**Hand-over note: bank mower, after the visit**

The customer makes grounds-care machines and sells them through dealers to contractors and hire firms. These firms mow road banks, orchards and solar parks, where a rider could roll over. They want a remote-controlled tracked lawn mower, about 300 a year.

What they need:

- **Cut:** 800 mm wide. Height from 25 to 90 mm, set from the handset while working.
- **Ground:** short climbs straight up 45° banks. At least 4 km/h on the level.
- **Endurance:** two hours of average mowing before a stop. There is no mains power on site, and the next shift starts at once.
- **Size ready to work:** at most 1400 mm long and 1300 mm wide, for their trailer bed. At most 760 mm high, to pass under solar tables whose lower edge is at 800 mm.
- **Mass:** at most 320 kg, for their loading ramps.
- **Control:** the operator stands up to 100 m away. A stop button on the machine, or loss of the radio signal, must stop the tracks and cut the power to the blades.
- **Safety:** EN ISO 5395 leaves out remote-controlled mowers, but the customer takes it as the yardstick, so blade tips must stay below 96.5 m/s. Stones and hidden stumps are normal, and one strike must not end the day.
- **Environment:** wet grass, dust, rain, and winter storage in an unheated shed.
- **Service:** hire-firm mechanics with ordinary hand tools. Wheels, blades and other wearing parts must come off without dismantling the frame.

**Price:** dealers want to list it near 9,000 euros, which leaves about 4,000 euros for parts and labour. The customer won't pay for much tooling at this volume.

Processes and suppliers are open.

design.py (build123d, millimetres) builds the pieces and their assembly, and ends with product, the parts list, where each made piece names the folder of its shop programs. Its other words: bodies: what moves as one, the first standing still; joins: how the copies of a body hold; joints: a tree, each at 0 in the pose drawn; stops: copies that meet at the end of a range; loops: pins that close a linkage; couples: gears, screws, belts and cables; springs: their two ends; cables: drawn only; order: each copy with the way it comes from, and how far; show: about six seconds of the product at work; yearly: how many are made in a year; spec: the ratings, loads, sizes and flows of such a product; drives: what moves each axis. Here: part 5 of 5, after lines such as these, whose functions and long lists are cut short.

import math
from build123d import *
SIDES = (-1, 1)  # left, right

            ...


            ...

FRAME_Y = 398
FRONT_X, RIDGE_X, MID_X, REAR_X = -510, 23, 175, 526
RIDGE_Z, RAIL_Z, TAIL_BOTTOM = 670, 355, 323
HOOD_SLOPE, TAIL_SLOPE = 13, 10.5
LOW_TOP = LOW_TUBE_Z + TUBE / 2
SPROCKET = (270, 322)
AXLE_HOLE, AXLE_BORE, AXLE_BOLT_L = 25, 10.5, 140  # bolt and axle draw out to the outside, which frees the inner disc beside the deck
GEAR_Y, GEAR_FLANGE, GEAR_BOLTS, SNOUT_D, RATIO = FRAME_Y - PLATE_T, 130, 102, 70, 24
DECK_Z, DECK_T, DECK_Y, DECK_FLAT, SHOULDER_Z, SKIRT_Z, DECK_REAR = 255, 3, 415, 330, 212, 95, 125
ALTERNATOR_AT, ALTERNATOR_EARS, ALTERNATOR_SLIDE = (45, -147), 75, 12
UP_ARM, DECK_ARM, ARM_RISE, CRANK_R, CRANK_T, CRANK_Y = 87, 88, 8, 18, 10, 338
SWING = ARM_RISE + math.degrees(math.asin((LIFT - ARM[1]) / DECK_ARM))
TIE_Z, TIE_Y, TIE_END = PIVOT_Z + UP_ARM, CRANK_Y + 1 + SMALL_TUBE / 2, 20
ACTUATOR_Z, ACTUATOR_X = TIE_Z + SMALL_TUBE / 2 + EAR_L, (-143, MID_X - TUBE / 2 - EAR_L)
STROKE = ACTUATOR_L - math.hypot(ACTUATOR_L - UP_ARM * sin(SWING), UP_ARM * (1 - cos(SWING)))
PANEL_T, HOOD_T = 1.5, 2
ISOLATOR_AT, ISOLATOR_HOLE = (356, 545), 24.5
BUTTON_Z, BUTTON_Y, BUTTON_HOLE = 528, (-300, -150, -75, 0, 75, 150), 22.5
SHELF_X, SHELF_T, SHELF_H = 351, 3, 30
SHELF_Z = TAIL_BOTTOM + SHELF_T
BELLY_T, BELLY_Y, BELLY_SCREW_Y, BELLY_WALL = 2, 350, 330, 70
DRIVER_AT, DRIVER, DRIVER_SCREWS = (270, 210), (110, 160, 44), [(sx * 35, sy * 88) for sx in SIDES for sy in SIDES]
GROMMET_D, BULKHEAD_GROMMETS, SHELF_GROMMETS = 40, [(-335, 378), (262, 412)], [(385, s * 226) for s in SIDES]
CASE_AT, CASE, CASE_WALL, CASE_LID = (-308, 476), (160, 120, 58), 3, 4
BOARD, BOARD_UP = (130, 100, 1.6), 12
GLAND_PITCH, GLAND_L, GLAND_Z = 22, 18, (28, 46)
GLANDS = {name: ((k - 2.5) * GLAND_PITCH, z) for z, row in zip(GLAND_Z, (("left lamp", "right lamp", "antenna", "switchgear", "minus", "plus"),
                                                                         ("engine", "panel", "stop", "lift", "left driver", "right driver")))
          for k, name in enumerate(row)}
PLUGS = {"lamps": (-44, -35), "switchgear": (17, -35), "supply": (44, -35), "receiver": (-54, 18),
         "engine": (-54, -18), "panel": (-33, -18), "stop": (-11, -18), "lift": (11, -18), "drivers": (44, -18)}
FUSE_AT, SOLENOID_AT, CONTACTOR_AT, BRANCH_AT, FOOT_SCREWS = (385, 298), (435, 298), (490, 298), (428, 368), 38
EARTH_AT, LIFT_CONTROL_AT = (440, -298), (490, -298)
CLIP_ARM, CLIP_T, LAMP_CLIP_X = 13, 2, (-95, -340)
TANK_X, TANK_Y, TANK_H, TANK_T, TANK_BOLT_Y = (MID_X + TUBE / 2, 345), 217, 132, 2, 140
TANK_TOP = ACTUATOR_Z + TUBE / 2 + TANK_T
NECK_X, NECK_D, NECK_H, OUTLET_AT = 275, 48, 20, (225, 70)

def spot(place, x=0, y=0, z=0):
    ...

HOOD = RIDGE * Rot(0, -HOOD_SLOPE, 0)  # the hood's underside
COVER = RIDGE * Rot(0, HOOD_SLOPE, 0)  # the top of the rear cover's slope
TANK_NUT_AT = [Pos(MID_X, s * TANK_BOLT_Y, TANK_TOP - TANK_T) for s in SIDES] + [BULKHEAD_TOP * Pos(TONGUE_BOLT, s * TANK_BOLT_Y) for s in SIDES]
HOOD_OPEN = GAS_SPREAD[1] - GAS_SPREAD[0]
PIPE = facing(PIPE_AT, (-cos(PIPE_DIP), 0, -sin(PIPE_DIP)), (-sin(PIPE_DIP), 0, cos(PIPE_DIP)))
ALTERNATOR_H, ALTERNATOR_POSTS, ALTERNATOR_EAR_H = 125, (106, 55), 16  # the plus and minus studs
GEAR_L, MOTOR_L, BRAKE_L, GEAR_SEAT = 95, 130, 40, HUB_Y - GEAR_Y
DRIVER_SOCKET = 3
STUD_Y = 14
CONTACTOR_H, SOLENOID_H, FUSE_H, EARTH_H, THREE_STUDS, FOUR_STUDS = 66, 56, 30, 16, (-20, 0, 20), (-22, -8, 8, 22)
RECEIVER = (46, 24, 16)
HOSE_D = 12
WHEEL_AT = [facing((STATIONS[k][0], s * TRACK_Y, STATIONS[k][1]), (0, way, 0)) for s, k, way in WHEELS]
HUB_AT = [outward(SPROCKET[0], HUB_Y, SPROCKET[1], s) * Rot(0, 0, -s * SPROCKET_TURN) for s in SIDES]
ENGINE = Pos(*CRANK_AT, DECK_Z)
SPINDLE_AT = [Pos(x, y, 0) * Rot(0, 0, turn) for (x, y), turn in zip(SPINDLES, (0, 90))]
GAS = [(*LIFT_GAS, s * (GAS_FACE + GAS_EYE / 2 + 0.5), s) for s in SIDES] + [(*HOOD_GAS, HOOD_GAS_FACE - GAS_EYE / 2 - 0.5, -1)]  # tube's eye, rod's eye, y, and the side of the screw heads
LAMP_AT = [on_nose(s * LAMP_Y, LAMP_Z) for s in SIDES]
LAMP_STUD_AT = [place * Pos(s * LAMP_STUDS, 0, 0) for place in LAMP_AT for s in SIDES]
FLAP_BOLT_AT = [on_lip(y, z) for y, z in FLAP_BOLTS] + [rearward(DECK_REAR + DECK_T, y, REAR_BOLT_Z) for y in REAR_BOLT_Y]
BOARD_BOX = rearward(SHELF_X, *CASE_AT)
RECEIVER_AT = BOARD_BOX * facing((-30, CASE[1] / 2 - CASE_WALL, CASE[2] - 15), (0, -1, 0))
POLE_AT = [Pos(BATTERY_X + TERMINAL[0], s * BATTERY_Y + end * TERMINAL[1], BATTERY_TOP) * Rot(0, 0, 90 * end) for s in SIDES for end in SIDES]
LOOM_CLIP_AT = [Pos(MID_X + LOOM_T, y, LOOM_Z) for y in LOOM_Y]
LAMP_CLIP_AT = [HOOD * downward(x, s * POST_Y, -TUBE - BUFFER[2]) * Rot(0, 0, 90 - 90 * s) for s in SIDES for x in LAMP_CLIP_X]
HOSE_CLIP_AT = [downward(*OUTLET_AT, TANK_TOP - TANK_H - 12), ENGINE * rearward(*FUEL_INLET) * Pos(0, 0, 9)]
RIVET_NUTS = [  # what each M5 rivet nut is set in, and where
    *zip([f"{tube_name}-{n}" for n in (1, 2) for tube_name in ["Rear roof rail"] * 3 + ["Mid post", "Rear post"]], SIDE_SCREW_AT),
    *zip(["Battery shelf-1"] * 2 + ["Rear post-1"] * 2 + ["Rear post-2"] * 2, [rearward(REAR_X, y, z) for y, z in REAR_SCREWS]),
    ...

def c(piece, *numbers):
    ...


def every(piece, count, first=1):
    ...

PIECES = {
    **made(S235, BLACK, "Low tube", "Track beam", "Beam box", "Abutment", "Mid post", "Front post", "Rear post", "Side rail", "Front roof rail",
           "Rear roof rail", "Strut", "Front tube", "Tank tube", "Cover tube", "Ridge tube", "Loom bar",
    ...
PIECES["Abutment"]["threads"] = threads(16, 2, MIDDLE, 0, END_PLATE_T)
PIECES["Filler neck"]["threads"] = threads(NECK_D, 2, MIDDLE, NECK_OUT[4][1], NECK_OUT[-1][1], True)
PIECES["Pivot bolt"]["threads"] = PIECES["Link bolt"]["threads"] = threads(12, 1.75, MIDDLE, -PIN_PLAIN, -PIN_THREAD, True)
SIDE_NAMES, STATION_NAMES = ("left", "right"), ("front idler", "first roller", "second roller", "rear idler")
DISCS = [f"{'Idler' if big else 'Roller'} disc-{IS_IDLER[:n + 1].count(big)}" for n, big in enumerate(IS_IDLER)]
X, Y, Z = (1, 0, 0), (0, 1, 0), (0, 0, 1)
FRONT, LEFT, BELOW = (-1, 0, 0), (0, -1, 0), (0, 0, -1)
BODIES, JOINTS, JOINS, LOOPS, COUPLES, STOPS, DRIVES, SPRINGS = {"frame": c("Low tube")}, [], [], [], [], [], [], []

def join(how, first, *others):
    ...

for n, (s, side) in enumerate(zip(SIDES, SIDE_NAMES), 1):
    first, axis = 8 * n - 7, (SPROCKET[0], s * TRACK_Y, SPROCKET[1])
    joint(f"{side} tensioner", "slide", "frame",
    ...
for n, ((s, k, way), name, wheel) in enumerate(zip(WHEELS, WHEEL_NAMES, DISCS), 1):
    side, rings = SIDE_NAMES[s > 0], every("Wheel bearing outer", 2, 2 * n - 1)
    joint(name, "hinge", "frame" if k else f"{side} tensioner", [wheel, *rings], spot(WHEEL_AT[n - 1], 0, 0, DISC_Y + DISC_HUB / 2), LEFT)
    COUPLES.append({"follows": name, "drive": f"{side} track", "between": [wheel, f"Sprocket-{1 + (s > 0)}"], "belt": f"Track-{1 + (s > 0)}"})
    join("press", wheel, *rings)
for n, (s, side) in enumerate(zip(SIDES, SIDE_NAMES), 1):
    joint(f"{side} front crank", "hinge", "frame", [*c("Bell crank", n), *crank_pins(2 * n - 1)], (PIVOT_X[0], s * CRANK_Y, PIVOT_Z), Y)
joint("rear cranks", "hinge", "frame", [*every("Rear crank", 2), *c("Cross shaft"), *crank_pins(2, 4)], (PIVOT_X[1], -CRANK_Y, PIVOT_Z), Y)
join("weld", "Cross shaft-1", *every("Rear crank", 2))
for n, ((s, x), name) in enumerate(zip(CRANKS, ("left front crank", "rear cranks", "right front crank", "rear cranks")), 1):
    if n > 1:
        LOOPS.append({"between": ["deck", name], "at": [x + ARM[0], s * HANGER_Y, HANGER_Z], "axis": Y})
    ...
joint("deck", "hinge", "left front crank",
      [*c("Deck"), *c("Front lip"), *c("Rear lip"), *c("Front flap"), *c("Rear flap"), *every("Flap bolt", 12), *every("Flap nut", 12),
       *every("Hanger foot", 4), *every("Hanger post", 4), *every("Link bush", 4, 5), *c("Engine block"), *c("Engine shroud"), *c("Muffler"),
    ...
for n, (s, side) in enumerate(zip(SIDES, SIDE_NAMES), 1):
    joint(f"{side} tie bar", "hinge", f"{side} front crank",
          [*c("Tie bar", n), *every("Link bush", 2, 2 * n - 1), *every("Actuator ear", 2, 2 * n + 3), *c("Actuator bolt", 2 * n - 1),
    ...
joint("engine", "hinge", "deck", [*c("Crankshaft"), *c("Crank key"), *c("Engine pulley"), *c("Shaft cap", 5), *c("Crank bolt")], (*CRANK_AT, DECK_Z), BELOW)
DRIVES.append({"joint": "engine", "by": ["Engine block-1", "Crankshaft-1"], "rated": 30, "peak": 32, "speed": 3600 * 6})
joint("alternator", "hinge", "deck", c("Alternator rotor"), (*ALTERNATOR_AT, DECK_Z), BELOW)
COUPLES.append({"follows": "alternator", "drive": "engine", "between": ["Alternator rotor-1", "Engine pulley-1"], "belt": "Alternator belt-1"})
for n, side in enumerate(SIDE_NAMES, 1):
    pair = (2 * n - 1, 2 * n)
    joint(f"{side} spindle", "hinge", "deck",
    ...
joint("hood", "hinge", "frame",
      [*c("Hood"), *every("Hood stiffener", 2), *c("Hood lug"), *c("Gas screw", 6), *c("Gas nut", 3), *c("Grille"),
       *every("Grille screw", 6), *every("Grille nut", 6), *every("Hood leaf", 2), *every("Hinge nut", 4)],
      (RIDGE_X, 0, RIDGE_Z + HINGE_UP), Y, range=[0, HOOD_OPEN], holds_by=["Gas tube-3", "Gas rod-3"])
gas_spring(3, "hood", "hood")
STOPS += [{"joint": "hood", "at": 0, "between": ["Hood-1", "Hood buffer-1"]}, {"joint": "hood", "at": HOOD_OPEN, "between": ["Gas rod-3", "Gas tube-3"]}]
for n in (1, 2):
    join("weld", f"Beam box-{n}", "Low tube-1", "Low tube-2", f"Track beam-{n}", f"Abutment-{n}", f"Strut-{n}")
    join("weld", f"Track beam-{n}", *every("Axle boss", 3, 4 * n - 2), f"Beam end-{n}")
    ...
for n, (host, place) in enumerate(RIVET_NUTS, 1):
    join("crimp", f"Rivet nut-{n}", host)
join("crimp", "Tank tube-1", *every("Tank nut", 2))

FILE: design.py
join("crimp", "Bulkhead-1", *every("Tank nut", 2, 3))
join("weld", "Gas boss-3", "Front roof rail-2")
join("weld", "Gas lug-3", "Front roof rail-2")
join("weld", "Belt tray-1", *every("Tray nut", 4, 7))
join("weld", "Deck-1", "Front lip-1", "Rear lip-1", *every("Rub strip", 2), *every("Tray nut", 6))
join("weld", "Muffler-1", "Tail pipe-1")
join("weld", "Battery shelf-1", "Bulkhead-1")
join("weld", "Hood-1", *every("Hood stiffener", 2), "Hood lug-1")
join("weld", "Tank top-1", "Tank bottom-1", "Filler neck-1", "Filler well-1", "Drain tube-1")
join("weld", "Tank bottom-1", "Tank outlet-1", "Drain tube-1")
join("press", "Nose-1", *every("Lamp stud", 4))
join("glue", "Rear cover-1", *every("Hatch magnet", 4))
for host, pads in (("Battery shelf-1", (1, 2, 3, 4)), ("Battery-1", (5,)), ("Battery clamp-1", (6, 7))):
    join("glue", host, *c("Battery pad", *pads))
join("magnet", "Hatch-1", *every("Hatch magnet", 4))
join("snap", "Bulkhead-1", *every("Grommet", 2))
join("snap", "Battery shelf-1", *every("Shelf grommet", 2))
join("snap", "Belly plate-1", "Drain grommet-1")
join("glue", "Board box-1", "Receiver-1")
join("rests", "Transmitter body-1", "Rear cover-1")


# ---- Order of assembly
def put(copies, way=Z, travel=60):
    return [{"put": copies, "from": list(way), "travel": travel}]


def by_way(copies, *moves):
    """Copies that come in round corners; the moves lead from their place outward."""
    return [{"put": copies, "path": [list(move) for move in moves]}]


def each(piece, places, travel=40, first=1, s=1):
    """Copies that come in along the z of their places, one at a time."""
    return [step for n, place in enumerate(places, first) for step in put(c(piece, n), aim(place, s), travel)]


def both_sides(piece, travel=60, count=1, first=1, s=1):
    return put(every(piece, count, first), (0, -s, 0), travel) + put(every(piece, count, first + count), (0, s, 0), travel)


def group(name, steps, way=Z, travel=60):
    return [{"group": name, "steps": steps}, *put([f"@{name}"], way, travel)]


def start(*copies):
    return [{"put": list(copies)}]


def wound(*copies):
    # Endless belts and tracks are worked on slack, with the idler swung or the slider set back, and then tensioned
    return [{"put": [copy], "in_place": "wound"} for copy in copies]


def aim(place, s=1):
    return tuple(Plane(place).z_dir * s)


def wheel_bearing(n):
    return [f"Wheel bearing inner-{n}", f"Wheel bearing outer-{n}"]


def riveted(*hosts, then=()):
    return [step for n, (host, place) in enumerate(RIVET_NUTS, 1) if host.startswith(hosts) for step in by_way(c("Rivet nut", n), Vector(aim(place)) * 14, *then)]


OVER_SHELF = [(0, 0, 100), (220, 0, 0)]
ROUND_POST = [(0, 0, 100), (0, -60, 0), (220, 0, 0)]
OFF_LOOM = [(-60, 0, 0), (0, 0, 320)]
ORDER = [
    # the frame is welded and coated
    *start("Low tube-1"), *both_sides("Beam box"), *put(c("Low tube", 2)), *put(every("Track beam", 2), BELOW), *put(every("Abutment", 2), FRONT),
    *put(every("Beam end", 2), FRONT), *put(every("Beam stub", 2), FRONT), *put(every("Axle boss", 3, 2), LEFT), *put(every("Axle boss", 3, 6), Y),
    *put(every("Mid post", 2)), *put([*c("Tank tube"), *c("Loom bar")], FRONT), *put(every("Actuator ear", 4), FRONT), *put(every("Strut", 2)),
    *put(every("Side rail", 2)),
    *put(every("Pivot boss", 4)), *put(every("Gas lug", 2)),
    *put(every("Front post", 2), FRONT), *put(c("Front tube"), BELOW), *both_sides("Drive plate"), *put(c("Battery shelf"), X, 200),
    *put(c("Bulkhead"), Z, 120),
    *put(every("Rear post", 2), X), *put(c("Cover tube"), X),
    *put(every("Rear roof rail", 2)), *put(c("Ridge tube")), *put(every("Front roof rail", 2)), *put([*c("Gas boss", 3), *c("Gas lug", 3)], LEFT),
    *put(c("Nose"), FRONT),
    *riveted("Rear", "Mid post", "Cover tube", "Low tube", "Front roof rail"), *riveted("Battery shelf", then=[(0, 0, 110)]),
    *riveted("Loom bar", then=OFF_LOOM), *each("Tank nut", TANK_NUT_AT, 20),
    *put(every("Hood buffer", 2), aim(HOOD), 10), *put(c("Hood magnet"), aim(HOOD), 15), *put(c("Magnet nut"), aim(HOOD, -1), 15),
    *put(every("Grommet", 2), X, 10), *put(every("Shelf grommet", 2), BELOW, 10),
    *each("Lamp stud", LAMP_STUD_AT, 20, s=-1), *both_sides("Pivot bush", 60, 2),
    *[step for n, (s, place) in enumerate(zip(SIDES, LAMP_AT), 1)
      for step in by_way([f"Lamp-{n}", f"Lamp lens-{n}"], Vector(aim(place)) * 60, (0, -s * 60, 0), (0, 0, 250))], *each("Lamp nut", LAMP_STUD_AT, 15),
    # drivers, gearmotors and sprockets
    {"group": "drivers", "steps": [*start("Belly plate-1"), *riveted("Belly plate"), *put(c("Drain grommet"), Z, 10),
                                   *put(every("Motor driver", 2)), *put(every("Driver screw", 8), Z, 15)]},
    *by_way(["@drivers"], (0, 0, 12), (400, 0, 0)), *put(every("Belly screw", 4), Z, 15),
    *[step for n, s in enumerate(SIDES, 1) for step in [
        {"group": f"gearmotor {n}", "steps": [*start(f"Gear case-{n}", f"Gear output-{n}", f"Gear input-{n}"),
                                              *put([f"Motor stator-{n}", f"Motor rotor-{n}", f"Motor brake-{n}"], (0, -s, 0), 50),
                                              *put(every("Motor screw", 4, 4 * n - 3), (0, -s, 0), 25)]},
        *by_way([f"@gearmotor {n}"], (0, -s * 165, 0), (0, 0, 420))]],
    *both_sides("Gearmotor bolt", 30, 4),
    *[step for n, hub in enumerate(HUB_AT, 1) for step in put(c("Drive key", n), tuple(Plane(hub).x_dir), 10)],
    *both_sides("Sprocket hub"), *both_sides("Sprocket"), *both_sides("Sprocket bolt", 30, 4), *both_sides("Shaft cap", 20), *both_sides("Cap bolt", 30),
    # tensioners and wheels
    *put(every("Tension rod", 2), FRONT, 40), *put(c("Tension nut", 1, 2), FRONT, 250), *put(c("Tension nut", 3, 4), FRONT, 170),
    *put(c("Tension nut", 5, 6), FRONT, 160),
    *put(every("Spring seat", 2), FRONT, 150), *put(every("Tension spring", 2), FRONT, 140),
    *[step for n in (1, 2) for step in group(f"slider {n}", [*start(f"Slider sleeve-{n}"), *put(c("Slider box", n)), *put(c("Spring plate", n), X),
                                                             *put(c("Axle boss", 4 * n - 3), Y)], FRONT, 220)],
    *both_sides("Stop pin"), *both_sides("Axle", 90, 4),
    *[step for n, (place, wheel) in enumerate(zip(WHEEL_AT, DISCS), 1) for step in
      group(f"wheel {n}", [*start(wheel), *put(wheel_bearing(2 * n - 1), aim(place, -1), 15), *put(c("Wheel spacer", n), aim(place), 20),
                           *put(wheel_bearing(2 * n), aim(place), 15)], aim(place), 30)],
    *each("Wheel cap", WHEEL_AT, 15), *both_sides("Axle bolt", AXLE_BOLT_L + 5, 4), *both_sides("Axle nut", 18, 4, 1, -1),
    *wound(*every("Track", 2)),
    # the rear cranks go in first; the deck is built on the bench and lifted into the frame
    *group("rear cranks", [*start("Cross shaft-1"), *both_sides("Rear crank", 20)], BELOW, 500),
    *[step for n, s in zip((2, 4), SIDES) for step in put(c("Pivot bolt", n), (0, s, 0), 90) + put(c("Crank nut", n), (0, -s, 0), 20)],
    *group("deck", [
        *start("Deck-1"), *put(c("Front lip"), FRONT), *put(c("Rear lip"), X), *both_sides("Rub strip"), *put(every("Hanger foot", 4)),
        *put(every("Hanger post", 4)),
        *put(every("Tray nut", 6)), *riveted("Deck"), *both_sides("Link bush", 40, 2, 5),
        *put(c("Front flap"), FRONT), *each("Flap bolt", FLAP_BOLT_AT[:7], 30), *each("Flap nut", FLAP_BOLT_AT[:7], 19, s=-1),
        *put([*c("Engine block"), *c("Engine shroud"), *c("Muffler"), *c("Crankshaft")], Z, 90), *put(every("Engine bolt", 4), BELOW, 25),
        *put(c("Tail pipe"), aim(PIPE), 25),
        *put(c("Crank key"), X, 10), *put(c("Engine pulley"), BELOW, 80), *put(c("Shaft cap", 5), BELOW, 15), *put(c("Crank bolt"), BELOW, 35),
        *put([*c("Alternator"), *c("Alternator rotor")], Z, 45), *put(every("Alternator bolt", 2), BELOW, 35), *put(every("Alternator nut", 2), Z, 15),
        *wound("Alternator belt-1"),
        *group("belt tray", [
            *start("Belt tray-1"), *put([*every("Tray nut", 4, 7), *every("Idler pad", 2), *every("Spring anchor", 2)], Z, 10),
            *put(every("Tray rib", 2), BELOW, 10), *put(every("Idler stop", 2), Z, 20),
            *[step for n in (1, 2) for step in group(f"spindle {n}", [
                *start(f"Spindle housing-{n}"), *put([f"Spindle bearing inner-{2 * n - 1}", f"Spindle bearing outer-{2 * n - 1}"]), *put(c("Inner spacer", n)),
                *put(c("Outer spacer", n)),
                *put([f"Spindle bearing inner-{2 * n}", f"Spindle bearing outer-{2 * n}"], Z, 20), *put(c("Spindle", n), BELOW, 110)], BELOW, 50)],
            *put(every("Housing bolt", 8), Z, 20), *put(every("Pulley spacer", 2)),
            *[step for n, place in enumerate(SPINDLE_AT, 1) for step in put(c("Spindle key", n), tuple(Plane(place).x_dir), 10)],
            *put(every("Blade pulley", 2), Z, 40), *put(every("Shaft cap", 2, 3), Z, 15), *put(every("Cap bolt", 2, 3), Z, 30),
            *[step for n, s in enumerate(SIDES, 1) for step in group(f"idler arm {n}", [
                *start(f"Idler arm-{n}"), *put(c("Idler boss", n), Z, 35), *put(c("Link bush", 8 + n), Z, 35),
                *put([f"Idler post-{n}", f"Idler wheel-{n}"], (0, 0, s), 10), *put(c("Idler bolt", n), (0, 0, -s), 30)])],
            *put(every("Link bolt", 2, 9), Z, 65), *put(every("Crank nut", 2, 13), BELOW, 20), *put(every("Idler spring", 2))], BELOW, 80),
        *put(every("Tray bolt", 6), BELOW, 200), *wound(*every("Blade belt", 2)), *put(c("Tray cover"), BELOW, 40), *put(every("Tray bolt", 4, 7), BELOW, 20),
        *put(c("Rear flap"), X), *put(every("Flap bolt", 5, 8), X, 30), *by_way(every("Flap nut", 5, 8), (-18, 0, 0), (0, 0, -150)),
        *put(c("Alternator guard"), Z, 140), *[step for n, s in enumerate(SIDES, 1)
                                               for step in by_way(c("Inspection plate", n), (0, 0, 10), (60, 0, 0), (0, s * 300, 0))],
        *put(every("Deck screw", 8), Z, 14),
        *[step for n in (1, 2) for step in group(f"cutter {n}", [
            *start(f"Blade bar-{n}"), *put(every("Blade", 2, 2 * n - 1), BELOW, 15), *put(every("Blade bush", 2, 2 * n - 1), BELOW, 15),
            *put(every("Blade screw", 2, 2 * n - 1), BELOW, 35), *put(every("Blade nut", 2, 2 * n - 1), Z, 20)], BELOW, 30)],
        *put(every("Bar bolt", 4), BELOW, 25)], BELOW, 480),
    # lift
    *put(every("Bell crank", 2), Z, 350),
    *[step for n, s in zip((1, 3), SIDES) for step in put(c("Pivot bolt", n), (0, s, 0), 90) + put(c("Crank nut", n), (0, -s, 0), 20)],
    *both_sides("Link bolt", 65, 2, 5, -1), *both_sides("Crank nut", 18, 2, 9),
    *[step for n, s in enumerate(SIDES, 1) for step in [
        {"group": f"tie bar {n}", "steps": [*start(f"Tie bar-{n}"), *put(every("Actuator ear", 2, 2 * n + 3)), *put(c("Gas boss", n), (0, s, 0), 20),
                                            *put(every("Link bush", 2, 2 * n - 1), Y, 40),
                                            *put([f"Actuator case-{n}", f"Actuator rod-{n}"]),
                                            *put(c("Actuator bolt", 2 * n - 1), (0, s, 0), 45), *put(c("Actuator nut", 2 * n - 1), (0, -s, 0), 20)]},
        *by_way([f"@tie bar {n}"], (-30, 0, 0), (0, s * 250, 0)), *put(c("Actuator bolt", 2 * n), (0, s, 0), 80),
        *by_way(c("Actuator nut", 2 * n), (0, -s * 40, 0), (-130, 0, 0), (0, 0, 200))]],
    *both_sides("Link bolt", 65, 2), *both_sides("Crank nut", 20, 2, 5, -1),
    *[step for n, (a, b, y, way) in enumerate(GAS, 1) for step in put([f"Gas tube-{n}", f"Gas rod-{n}"], (0, way, 0), 30)], *both_sides("Gas screw", 35, 2),
    *[step for n, s in enumerate(SIDES, 1) for step in by_way(c("Gas nut", n), (0, -s * 70, 0), (0, 0, 350))], *put(c("Gas screw", 5), LEFT, 35),
    # tank and electrics
    *group("tank", [*start("Tank top-1"), *put([*c("Filler neck"), *c("Filler well")]), *put(c("Tank bottom"), BELOW, 135), *put(c("Tank outlet"), BELOW, 10),
                    *put(c("Drain tube"), BELOW, 140), *put(c("Fuel cap"), Z, 20), *put(c("Hose clip", 1), BELOW, 20)], Z, 500),
    *each("Tank bolt", TANK_NUT_AT, 60), *by_way(c("Hose clip", 2), (20, 0, 0), (0, 110, 0), (0, 0, 330)),
    *by_way(c("Branch fuses"), *ROUND_POST), *by_way(every("Switchgear screw", 2, 11), *ROUND_POST),
    *by_way([*c("Contactor"), *c("Starter solenoid"), *c("Main fuse"), *c("Earth block"), *c("Lift controller")], *OVER_SHELF),
    *by_way(every("Switchgear screw", 10), *OVER_SHELF),
    {"group": "board box", "steps": [*start("Board box-1"), *put(c("Control board"), X), *put(every("Board screw", 6), X), *put(c("Receiver"), X, 40),
                                     *put(c("Board lid"), X, 10), *put(every("Lid screw", 4), X, 15)]},
    *by_way(["@board box"], (10, 0, 0), (0, 40, 0), (200, 0, 0)), *put(every("Box screw", 4), FRONT, 12),
    *by_way(every("Battery pad", 2), (10, 0, 0), *OVER_SHELF), *by_way(every("Battery pad", 2, 3), (-10, 0, 0), *OVER_SHELF),
    *by_way(c("Battery", 1), (0, 0, SHELF_H - 1), (200, 0, 0)), *put(c("Battery pad", 5), Y, 20), *by_way(c("Battery", 2), (0, 0, SHELF_H - 1), (200, 0, 0)),
    *put(every("Terminal boot", 4), Z, 12), *put(every("Clamp rod", 2), Z, 300), *put(c("Clamp nut", 1, 2), BELOW, 20),
    {"group": "battery clamp", "steps": [*start("Battery clamp-1"), *both_sides("Battery pad", 10, 1, 6, -1)]},
    *by_way(["@battery clamp"], (0, 0, 35), (150, 0, 0)), *put(c("Clamp nut", 3, 4), Z, 20),
    *put([*every("Cable clip", 2), *every("Loom clip", 2), *c("Fuel clip")], FRONT, 30), *each("Lamp clip", LAMP_CLIP_AT, 15),
    *by_way(every("Clip screw", 5), (0, 0, 15), *OFF_LOOM), *each("Clip screw", LAMP_CLIP_AT, 15, 6),
    # body
    *put(c("Side panel"), LEFT), *group("right panel", [*start("Side panel-2"), *put(c("Isolator"), LEFT, 20), *put(c("Isolator knob"), Y, 20)], Y),
    *both_sides("Side screw", 15, 5),
    *group("rear panel", [*start("Rear panel-1"),
                          *put([*c("Antenna"), *c("Battery meter"), *c("Light button"), *c("Start button"), *c("Engine off button"), *c("Stop button")], X, 40),
                          *put(every("Button nut", 6), FRONT, 40)], X),
    *put(every("Rear screw", 6), X, 15),
    *group("rear cover", [*start("Rear cover-1"), *put(every("Hatch magnet", 4), aim(COVER, -1), 10)], aim(COVER)), *put(every("Cover screw", 3), X, 15),
    *group("hood", [
        *start("Hood-1"), *put([*every("Hood stiffener", 2), *c("Hood lug")], aim(HOOD, -1), 30), *put(c("Gas nut", 3), Y, 15), *put(c("Grille"), aim(HOOD)),
        *put(every("Grille screw", 6), aim(HOOD), 30), *put(every("Grille nut", 6), aim(HOOD, -1), 15),
        *[step for n in (1, 2) for step in put([f"Hood leaf-{n}", f"Cover leaf-{n}"], aim(HOOD), 20)], *put(every("Hinge nut", 4), aim(HOOD, -1), 15)],
           aim(COVER), 120),
    *[step for n, s in enumerate(SIDES) for step in by_way(every("Hinge nut", 2, 5 + 2 * n), tuple(Vector(aim(COVER)) * -55), (-70, 0, -15), (0, s * 300, 0))],
    *by_way(c("Gas screw", 6), (0, -35, 0), (0, 0, -55), (0, 200, 0)),
    *put(c("Hatch"), aim(COVER), 30),
    *put([*c("Transmitter body"), *c("Transmitter case")]),
]


# ---- Cables
# Supply rails
#   24 V battery: two 12 V 40 Ah batteries in series; plus goes to the main fuse holder and minus to the earth block, in 25 mm2.
#   28 V charge, 55 A: from the alternator through the 80 A fuse to the battery, ahead of the isolator, so that it can neither keep the machine
#     alive nor lose its battery; its minus stud has a lead to the engine's earth point. Both in 10 mm2.
#   24 V main, 200 A peak: through the 200 A fuse and the isolator, in 25 mm2.
#   24 V drive, 2 x 90 A peak: from the contactor to each motor driver, in 25 mm2, and through the 25 A branch fuse to the lift controller, in 2.5 mm2.
#   24 V control, 5 A: from the main rail through the 10 A branch fuse to the control board and its blade fuse, in 1.5 mm2.
#   5 V, 1.5 A: from the board's step-down converter, for the controller, the receiver and the throttle servo.
# Loads and inputs
#   Track motors, 45 A rated and 90 A peak: left and right motor driver, in 3 x 10 mm2; Hall sensors and thermistor by a six-core cable to the same driver.
#   Track brakes, 0.8 A: the brake output of their driver, by a two-core cable; they close when the drive rail drops.
#   Motor drivers: speed, direction and enable from the board's driver plug.
#   Lift actuators, 4 A each: the lift controller reverses both together, by a two-core cable each; their limit switches are inside them.
#   Lift controller: up and down from the board's lift plug.
#   Lamps, 0.75 A each: relay K1, by a loom under each roof rail.
#   Starter, 100 A: the starter solenoid, whose coil hangs on relay K2; the engine's earth strap carries the return of starter and alternator.
#   Ignition, fuel cut-off and throttle servo: the engine loom. Relay K3 earths the ignition and shuts off the fuel when it drops; a loose plug shuts it off too.
#   Contactor coil, 0.5 A: relay K4. Stop button: normally closed, in the supply of all relay coils, so that it stops tracks, lift and engine.
#   Meter and light, start and engine-off buttons: the panel loom. Receiver: its three-core lead inside the box, and a coaxial lead to the antenna.
RED, SHEATH = "#b3201a rubber", "black rubber"
CABLES = []


def at(point, way, body="frame"):
    return body, point, way


def cable(d, finish, *points):
    """Points on the frame, or at(...) where the body or the direction is given, as it is at both ends."""
    points = [point if isinstance(point[0], str) else at(point, None) for point in points]
    places, through = [Vector(point) for body, point, way in points], []
    for n, (body, point, way) in enumerate(points):
        way = way or ((places[n + 1] - places[n]).normalized() + (places[n] - places[n - 1]).normalized()).normalized()
        through.append([body, [round(v, 1) for v in point], [round(v, 3) for v in way]])
    CABLES.append({"d": d, "finish": finish, "through": through})


def in_clip(place, d, way):
    return at(spot(place, 0, CLIP_ARM, CLIP_T + d / 2), way)


def stud(unit_at, height, y):
    return unit_at[0], unit_at[1] + y, SHELF_Z + height + 14


def branch(n):
    return BRANCH_AT[0] - FOUR_STUDS[n], BRANCH_AT[1], SHELF_Z + FUSE_H + 14


def pole(n, s=1):
    return at(spot(POLE_AT[n], 0, 0, 8), Plane(POLE_AT[n]).x_dir * s)


def on_plug(name, shift=0):
    return spot(BOARD_BOX, PLUGS[name][0] + shift, PLUGS[name][1], BOARD_UP + BOARD[2] + 9)


def in_gland(name):
    x, z = GLANDS[name]
    return [at(spot(BOARD_BOX, x, -CASE[1] / 2 - out, z), BELOW) for out in (-CASE_WALL, GLAND_L)]


def from_plug(name, gland=None, shift=0):
    """A lead's start on its plug, and its way down through its gland."""
    start, way = on_plug(name, shift), in_gland(gland or name)
    return at(start, (Vector(way[0][1]) - Vector(start)).normalized() + Vector(0.3, 0, 0)), *way


def in_shelf(s, x, y, way=BELOW):
    """A lead's place in a grommet of the shelf."""
    return at((SHELF_GROMMETS[s > 0][0] + x, SHELF_GROMMETS[s > 0][1] + y, TAIL_BOTTOM + SHELF_T / 2), way)


def in_bulkhead(s, y, z, way=FRONT):
    return at((SHELF_X - PANEL_T / 2, BULKHEAD_GROMMETS[s > 0][0] + y, BULKHEAD_GROMMETS[s > 0][1] + z), way)


def mirrored(s, *points):
    return [(x, s * y, z) for x, y, z in points]


def on_driver(s, y):
    return at((DRIVER_AT[0] + DRIVER[0] / 2 + DRIVER_SOCKET, s * y, DRIVER_TERMINALS), FRONT)


def behind(n, shift=0):
    return REAR_X + PANEL_T - 34, BUTTON_Y[n] + shift, BUTTON_Z


DOWN_HOOD = (-cos(HOOD_SLOPE), 0, -sin(HOOD_SLOPE))
DRIVER_TERMINALS, LIVE, DRIVE = LOW_TOP + BELLY_T + 20, stud(SOLENOID_AT, SOLENOID_H, STUD_Y), stud(CONTACTOR_AT, CONTACTOR_H, -STUD_Y)
FUSES, EARTHS = [stud(FUSE_AT, FUSE_H, y) for y in THREE_STUDS], [stud(EARTH_AT, EARTH_H, y) for y in THREE_STUDS]
LIFT_STUDS, ENGINE_EARTH = [stud(LIFT_CONTROL_AT, FUSE_H, y) for y in FOUR_STUDS], at(spot(ENGINE, 120, 0, 110), FRONT, "deck")
ISOLATOR_STUDS = [(ISOLATOR_AT[0], FRAME_Y - 46, ISOLATOR_AT[1] + s * 11) for s in SIDES]
ALTERNATOR_STUDS = [(ALTERNATOR_AT[0] - 74, ALTERNATOR_AT[1], DECK_Z + z) for z in ALTERNATOR_POSTS]
# Battery, main and drive rails
cable(9, RED, pole(1), pole(2, -1))
cable(9, RED, pole(3), (384, 237, 499), (378, 296, 442), at(FUSES[1], BELOW))
cable(9, RED, at(FUSES[2], Z), (376, 336, 460), at(ISOLATOR_STUDS[0], (-0.3, 0.3, 1)))
cable(9, RED, at(ISOLATOR_STUDS[1], (1, -0.2, -0.2)), (425, 330, 495), at(LIVE, BELOW))
cable(9, RED, at(LIVE, (1, 0, 0.4)), at(stud(CONTACTOR_AT, CONTACTOR_H, STUD_Y), X))
cable(9, RED, at(DRIVE, (-0.5, -1, 0.1)), (445, 246, 402), (399, 243, 371), in_shelf(1, 6, 9), (379, 244, 249), on_driver(1, 250))
cable(9, RED, at(DRIVE, (-0.5, -1, 0.8)), (439, 236, 420), (397, 223, 385), in_shelf(1, 5, -8), (387, 164, 274), (394, -1, 261), (395, -190, 246), (376, -242, 228),
      on_driver(-1, 250))
cable(9, SHEATH, pole(0), (379, -215, 493), (384, -226, 416), (433, -248, 383), at(EARTHS[1], (-0.2, -0.8, -1)))
cable(9, SHEATH, at(EARTHS[2], (-0.6, 1, 0.4)), (404, -244, 359), in_shelf(-1, 3, -6), (375, -224, 250), on_driver(-1, 222))
cable(9, SHEATH, at(EARTHS[2], (-0.3, 0.7, 1)), (411, -238, 371), in_shelf(-1, 7, 6), (378, -165, 273), (374, -1, 262), (382, 163, 245), (367, 211, 229),
      on_driver(1, 222))
# Starter and alternator
cable(9, RED, at(stud(SOLENOID_AT, SOLENOID_H, -STUD_Y), (-1, -0.3, 0.4)), (392, 271, 414), in_bulkhead(1, -3, 5), (299, 254, 410), (239, 221, 398),
      in_clip(LOOM_CLIP_AT[0], 9, FRONT), (93, 220, 346), (31, 218, 308), (-16, 159, 349), at(spot(ENGINE, 104, 130, 120), FRONT, "deck"))
cable(9, SHEATH, at(EARTHS[0], (-1, 0, 0)), in_bulkhead(-1, 7, -7), (299, -306, 397), (274, -234, 398), (257, -159, 398), (241, -69, 385),
      in_clip(LOOM_CLIP_AT[1], 9, FRONT), (124, -7, 356), (77, 47, 307), (11, 45, 336), ENGINE_EARTH)
cable(6, RED, at(ALTERNATOR_STUDS[0], (-0.2, 1, 0), "deck"), at((-32, -75, 335), None, "deck"), (10, -5, 280), (81, 66, 275), (114, 115, 349),
      in_clip(LOOM_CLIP_AT[2], 6, X), (243, 153, 388), (295, 254, 398), in_bulkhead(1, 7, -7, X), at(FUSES[0], (0.4, 0.1, -1)))
cable(6, SHEATH, at(ALTERNATOR_STUDS[1], (-0.5, 1, 0), "deck"), at((-42, -85, 312), None, "deck"), at((-34, -35, 335), None, "deck"),
      at(ENGINE_EARTH[1], (-0.8, 0.6, 0.5), "deck"))
# Track motors
for s in SIDES:
    box, end = (SPROCKET[0] + 58, s * (GEAR_Y - GEAR_L - MOTOR_L)), s * (DRIVER_AT[1] - DRIVER[1] / 2 - DRIVER_SOCKET)
    cable(17, SHEATH, at((305, end, DRIVER_TERMINALS), (0, -s, 0)), *mirrored(s, (307, 87, 240), (315, 72, 276), (325, 89, 313)),
          at((box[0], s * 127, SPROCKET[1] + 6), (0, s, 0)), at((*box, SPROCKET[1] + 6), (0, s, 0)))
    cable(6, SHEATH, at((285, end, DRIVER_TERMINALS), (0, -s, 0)), *mirrored(s, (304, 88, 274)), (box[0], s * 138, SPROCKET[1] - 9),
          at((*box, SPROCKET[1] - 9), (0, s, 0)))
    cable(4, SHEATH, at((265, end, DRIVER_TERMINALS), (0, -s, 0)), (268, s * 95, 260), at((SPROCKET[0], box[1] - s * BRAKE_L, SPROCKET[1] - 26), (0, s, 0)))
cable(5, SHEATH, *from_plug("drivers", "left driver", -4), (386, -252, 362), in_shelf(-1, -6, -11), (372, -262, 255), on_driver(-1, 272))
cable(5, SHEATH, *from_plug("drivers", "right driver", 4), (383, -234, 364), in_shelf(-1, -4, 1), (367, -185, 285), (362, 0, 276), (364, 204, 267), (362, 261, 238),
      on_driver(1, 272))
# Lift
cable(4, RED, at(DRIVE, (-0.3, 0.6, 1)), (476, 322, 428), (456, 356, 410), at(branch(0), BELOW))
cable(4, RED, at(branch(1), (-1, -0.5, 0.5)), (410, 329, 391), (408, 268, 386), (384, 240, 361), in_shelf(1, -5, 10), (397, 200, 292), (408, 0, 290), (408, -190, 288),
      in_shelf(-1, 12, -3, Z), (420, -236, 350), (470, -262, 388), at(LIFT_STUDS[2], (0.3, -0.5, -1)))
cable(4, SHEATH, at(EARTHS[2], (0.7, 0, 1)), (470, -276, 380), at(LIFT_STUDS[3], (1, 0, -0.7)))
cable(5, SHEATH, *from_plug("lift"), (410, -303, 376), (440, -311, 368), at((LIFT_CONTROL_AT[0] - 25, LIFT_CONTROL_AT[1] - 10, SHELF_Z + 20), (1, 0.2, -0.8)))
for s, side, way in ((-1, "left", [(450, -342, 365), in_bulkhead(-1, -4, -11), (305, -343, 402), (267, -336, 455)]),
                     (1, "right", [(439, -338, 375), in_bulkhead(-1, 11, 3), (314, -298, 404), (305, -220, 399), (305, -2, 400), (300, 191, 409), (254, 300, 440)])):
    cable(6, SHEATH, at(LIFT_STUDS[0], (-1, -0.6, 0.2 + 0.2 * s)), *way, *mirrored(s, (200, 330, 473), (110, 351, 471)),
          at((ACTUATOR_X[1] - 35, s * TIE_Y, ACTUATOR_Z - 20), Z, f"{side} actuator"))
# Control
cable(4, RED, at(LIVE, (-0.2, 1, 0.3)), at(branch(2), (0, 0.5, -1)))
cable(3.5, RED, *from_plug("supply", "plus", 2), (378, -238, 362), in_shelf(-1, -13, -2), (370, -190, 297), (368, 1, 296), (370, 195, 296), in_shelf(1, -12, 3, Z),
      (364, 262, 356), (363, 330, 371), (389, 360, 388), at(branch(3), (0.9, 0.2, -1)))
cable(3.5, SHEATH, *from_plug("supply", "minus", -2), (396, -282, 376), at(EARTHS[1], (1, -0.3, -0.3)))
cable(5, SHEATH, *from_plug("switchgear"), (371, -267, 366), (374, -228, 352), in_shelf(-1, -6, 11), (382, -182, 296), (385, 0, 296), (380, 185, 296),
      in_shelf(1, -7, -8, Z), (394, 231, 350), (424, 251, 357), at((SOLENOID_AT[0], SOLENOID_AT[1] - 23, SHELF_Z + 32), Y))
cable(4, SHEATH, at((SOLENOID_AT[0], SOLENOID_AT[1] - 23, SHELF_Z + 42), (0.3, -1, 0)), (464, 250, 370),
      at((CONTACTOR_AT[0], CONTACTOR_AT[1] - 27, SHELF_Z + 46), (0.3, 1, 0)))
for s, side, place, way in zip(SIDES, SIDE_NAMES, LAMP_AT, ([(373, -357, 385), in_bulkhead(-1, -8, 10), (318, -347, 420), (285, -347, 535)],
                                                            [(372, -339, 387), in_bulkhead(-1, 1, 12), (320, -325, 425), (286, -290, 545),
                                                             (215, -220, 572), (203, 1, 572), (208, 250, 572)])):
    cable(4, SHEATH, *from_plug("lamps", f"{side} lamp", 3 * s), *way,
          *mirrored(s, (175, 346, 588), (95, 353, 598), (20, 368, 610)), in_clip(LAMP_CLIP_AT[s + 1], 4, DOWN_HOOD), (-190, s * 372, 553),
          in_clip(LAMP_CLIP_AT[s + 2], 4, DOWN_HOOD), *mirrored(s, (-420, 365, 507), (-455, 335, 480)),
          at(spot(place, s * 70, 0, 30), aim(place, -1)))
cable(6, SHEATH, *from_plug("engine"), (387, -358, 378), in_bulkhead(-1, -10, -1), (299, -326, 412), (249, -278, 396),
      in_clip(LOOM_CLIP_AT[3], 6, FRONT), (83, -274, 335), (-19, -263, 294), (-130, -220, 325), at(spot(ENGINE, 0, -120, 130), Y, "deck"))
cable(6, SHEATH, *from_plug("panel"), (421, -344, 371), (462, -343, 397), (471, -253, 508), (455, -183, 523), at(behind(1, -4), X))
cable(4, SHEATH, *from_plug("stop"), (414, -317, 379), (437, -309, 395), (442, -236, 522), (431, -1, 532), (445, 115, 530), at(behind(5), X))
for n in range(1, 4):
    cable(4, SHEATH, at(behind(n, 4), FRONT), (464, (BUTTON_Y[n] + BUTTON_Y[n + 1]) / 2, BUTTON_Z), at(behind(n + 1, -4), X))
cable(3, SHEATH, at(on_plug("receiver"), (1, 0, 0.3)), at(spot(RECEIVER_AT, -15, 0, RECEIVER[2]), Z))
cable(3, SHEATH, at(spot(RECEIVER_AT, 10, 0, RECEIVER[2]), BELOW), (388, -326, 455), *in_gland("antenna"), (398, -328, 378), (436, -322, 394), (470, -308, 495),
      at((REAR_X + PANEL_T - 14, BUTTON_Y[0], BUTTON_Z), X))
cable(HOSE_D, SHEATH, at(spot(HOSE_CLIP_AT[0], 0, 0, -6), BELOW), at(spot(HOSE_CLIP_AT[0], 0, 0, 14), BELOW),
      at((225, 82, 366), (0, 1, -1)), at((224, 117, 353), (-0.1, 1, 0.1)), at((208, 152, 367), (-1.3, 1.1, 0.7)),
      in_clip(LOOM_CLIP_AT[4], HOSE_D, FRONT), (125, 167, 362), (50, 190, 298), (-45, 205, 292), at((-169, 190, 342), None, "deck"),
      at(spot(HOSE_CLIP_AT[1], 0, 0, 14), FRONT, "deck"), at(spot(HOSE_CLIP_AT[1], 0, 0, -6), FRONT, "deck"))


MASS, DECK_WEIGHT = 255000, 800

product = {
    "name": "Remote-controlled tracked lawn mower, 800 mm cut",
    "yearly": 300,
    "pieces": PIECES,
    "bodies": BODIES,
    "joins": JOINS,
    "joints": JOINTS,
    "loops": LOOPS,
    "couples": COUPLES,
    "stops": STOPS,
    "springs": SPRINGS,
    "drives": DRIVES,
    "cables": CABLES,
    "order": ORDER,
    "show": [
        {"move": {"engine": 720}, "light": True, "seconds": 0.5, "steady": True},
        {"move": {"left lift": -STROKE, "engine": 1800}, "seconds": 1},
        {"move": {"left track": 540, "right track": 540, "engine": 3600}, "seconds": 1.5, "steady": True},
        {"move": {"left track": 360, "right track": 720, "engine": 4680}, "seconds": 1, "steady": True},
        {"move": {"hood": HOOD_OPEN, "engine": 5040}, "seconds": 1},
        {"move": {"left lift": 0}, "seconds": 1},
    ],
    "spec": {
        "size": [1180, 1150, 670], "grams": MASS, "volts": 24,
        "work": [{"drive": f"{side} lift", "by": "motor", "out": f"{side} front crank", "travel": round(SWING), "newtons": round(DECK_WEIGHT / 2 * DECK_ARM),
                  "rated": 2500} for side in SIDE_NAMES[:1]],
        "loads": [{"joint": f"{side} track", "newton_metres": 107}
                  for side in SIDE_NAMES] + [{"joint": f"{side} spindle", "newton_metres": 17} for side in SIDE_NAMES],
        "flows": [{"of": "petrol", "bar": 0.02, "in": [NECK_X, 0, TANK_TOP + 5], "out": [*OUTLET_AT, TANK_TOP - TANK_H - 20], "bore": 4}],
    },
}
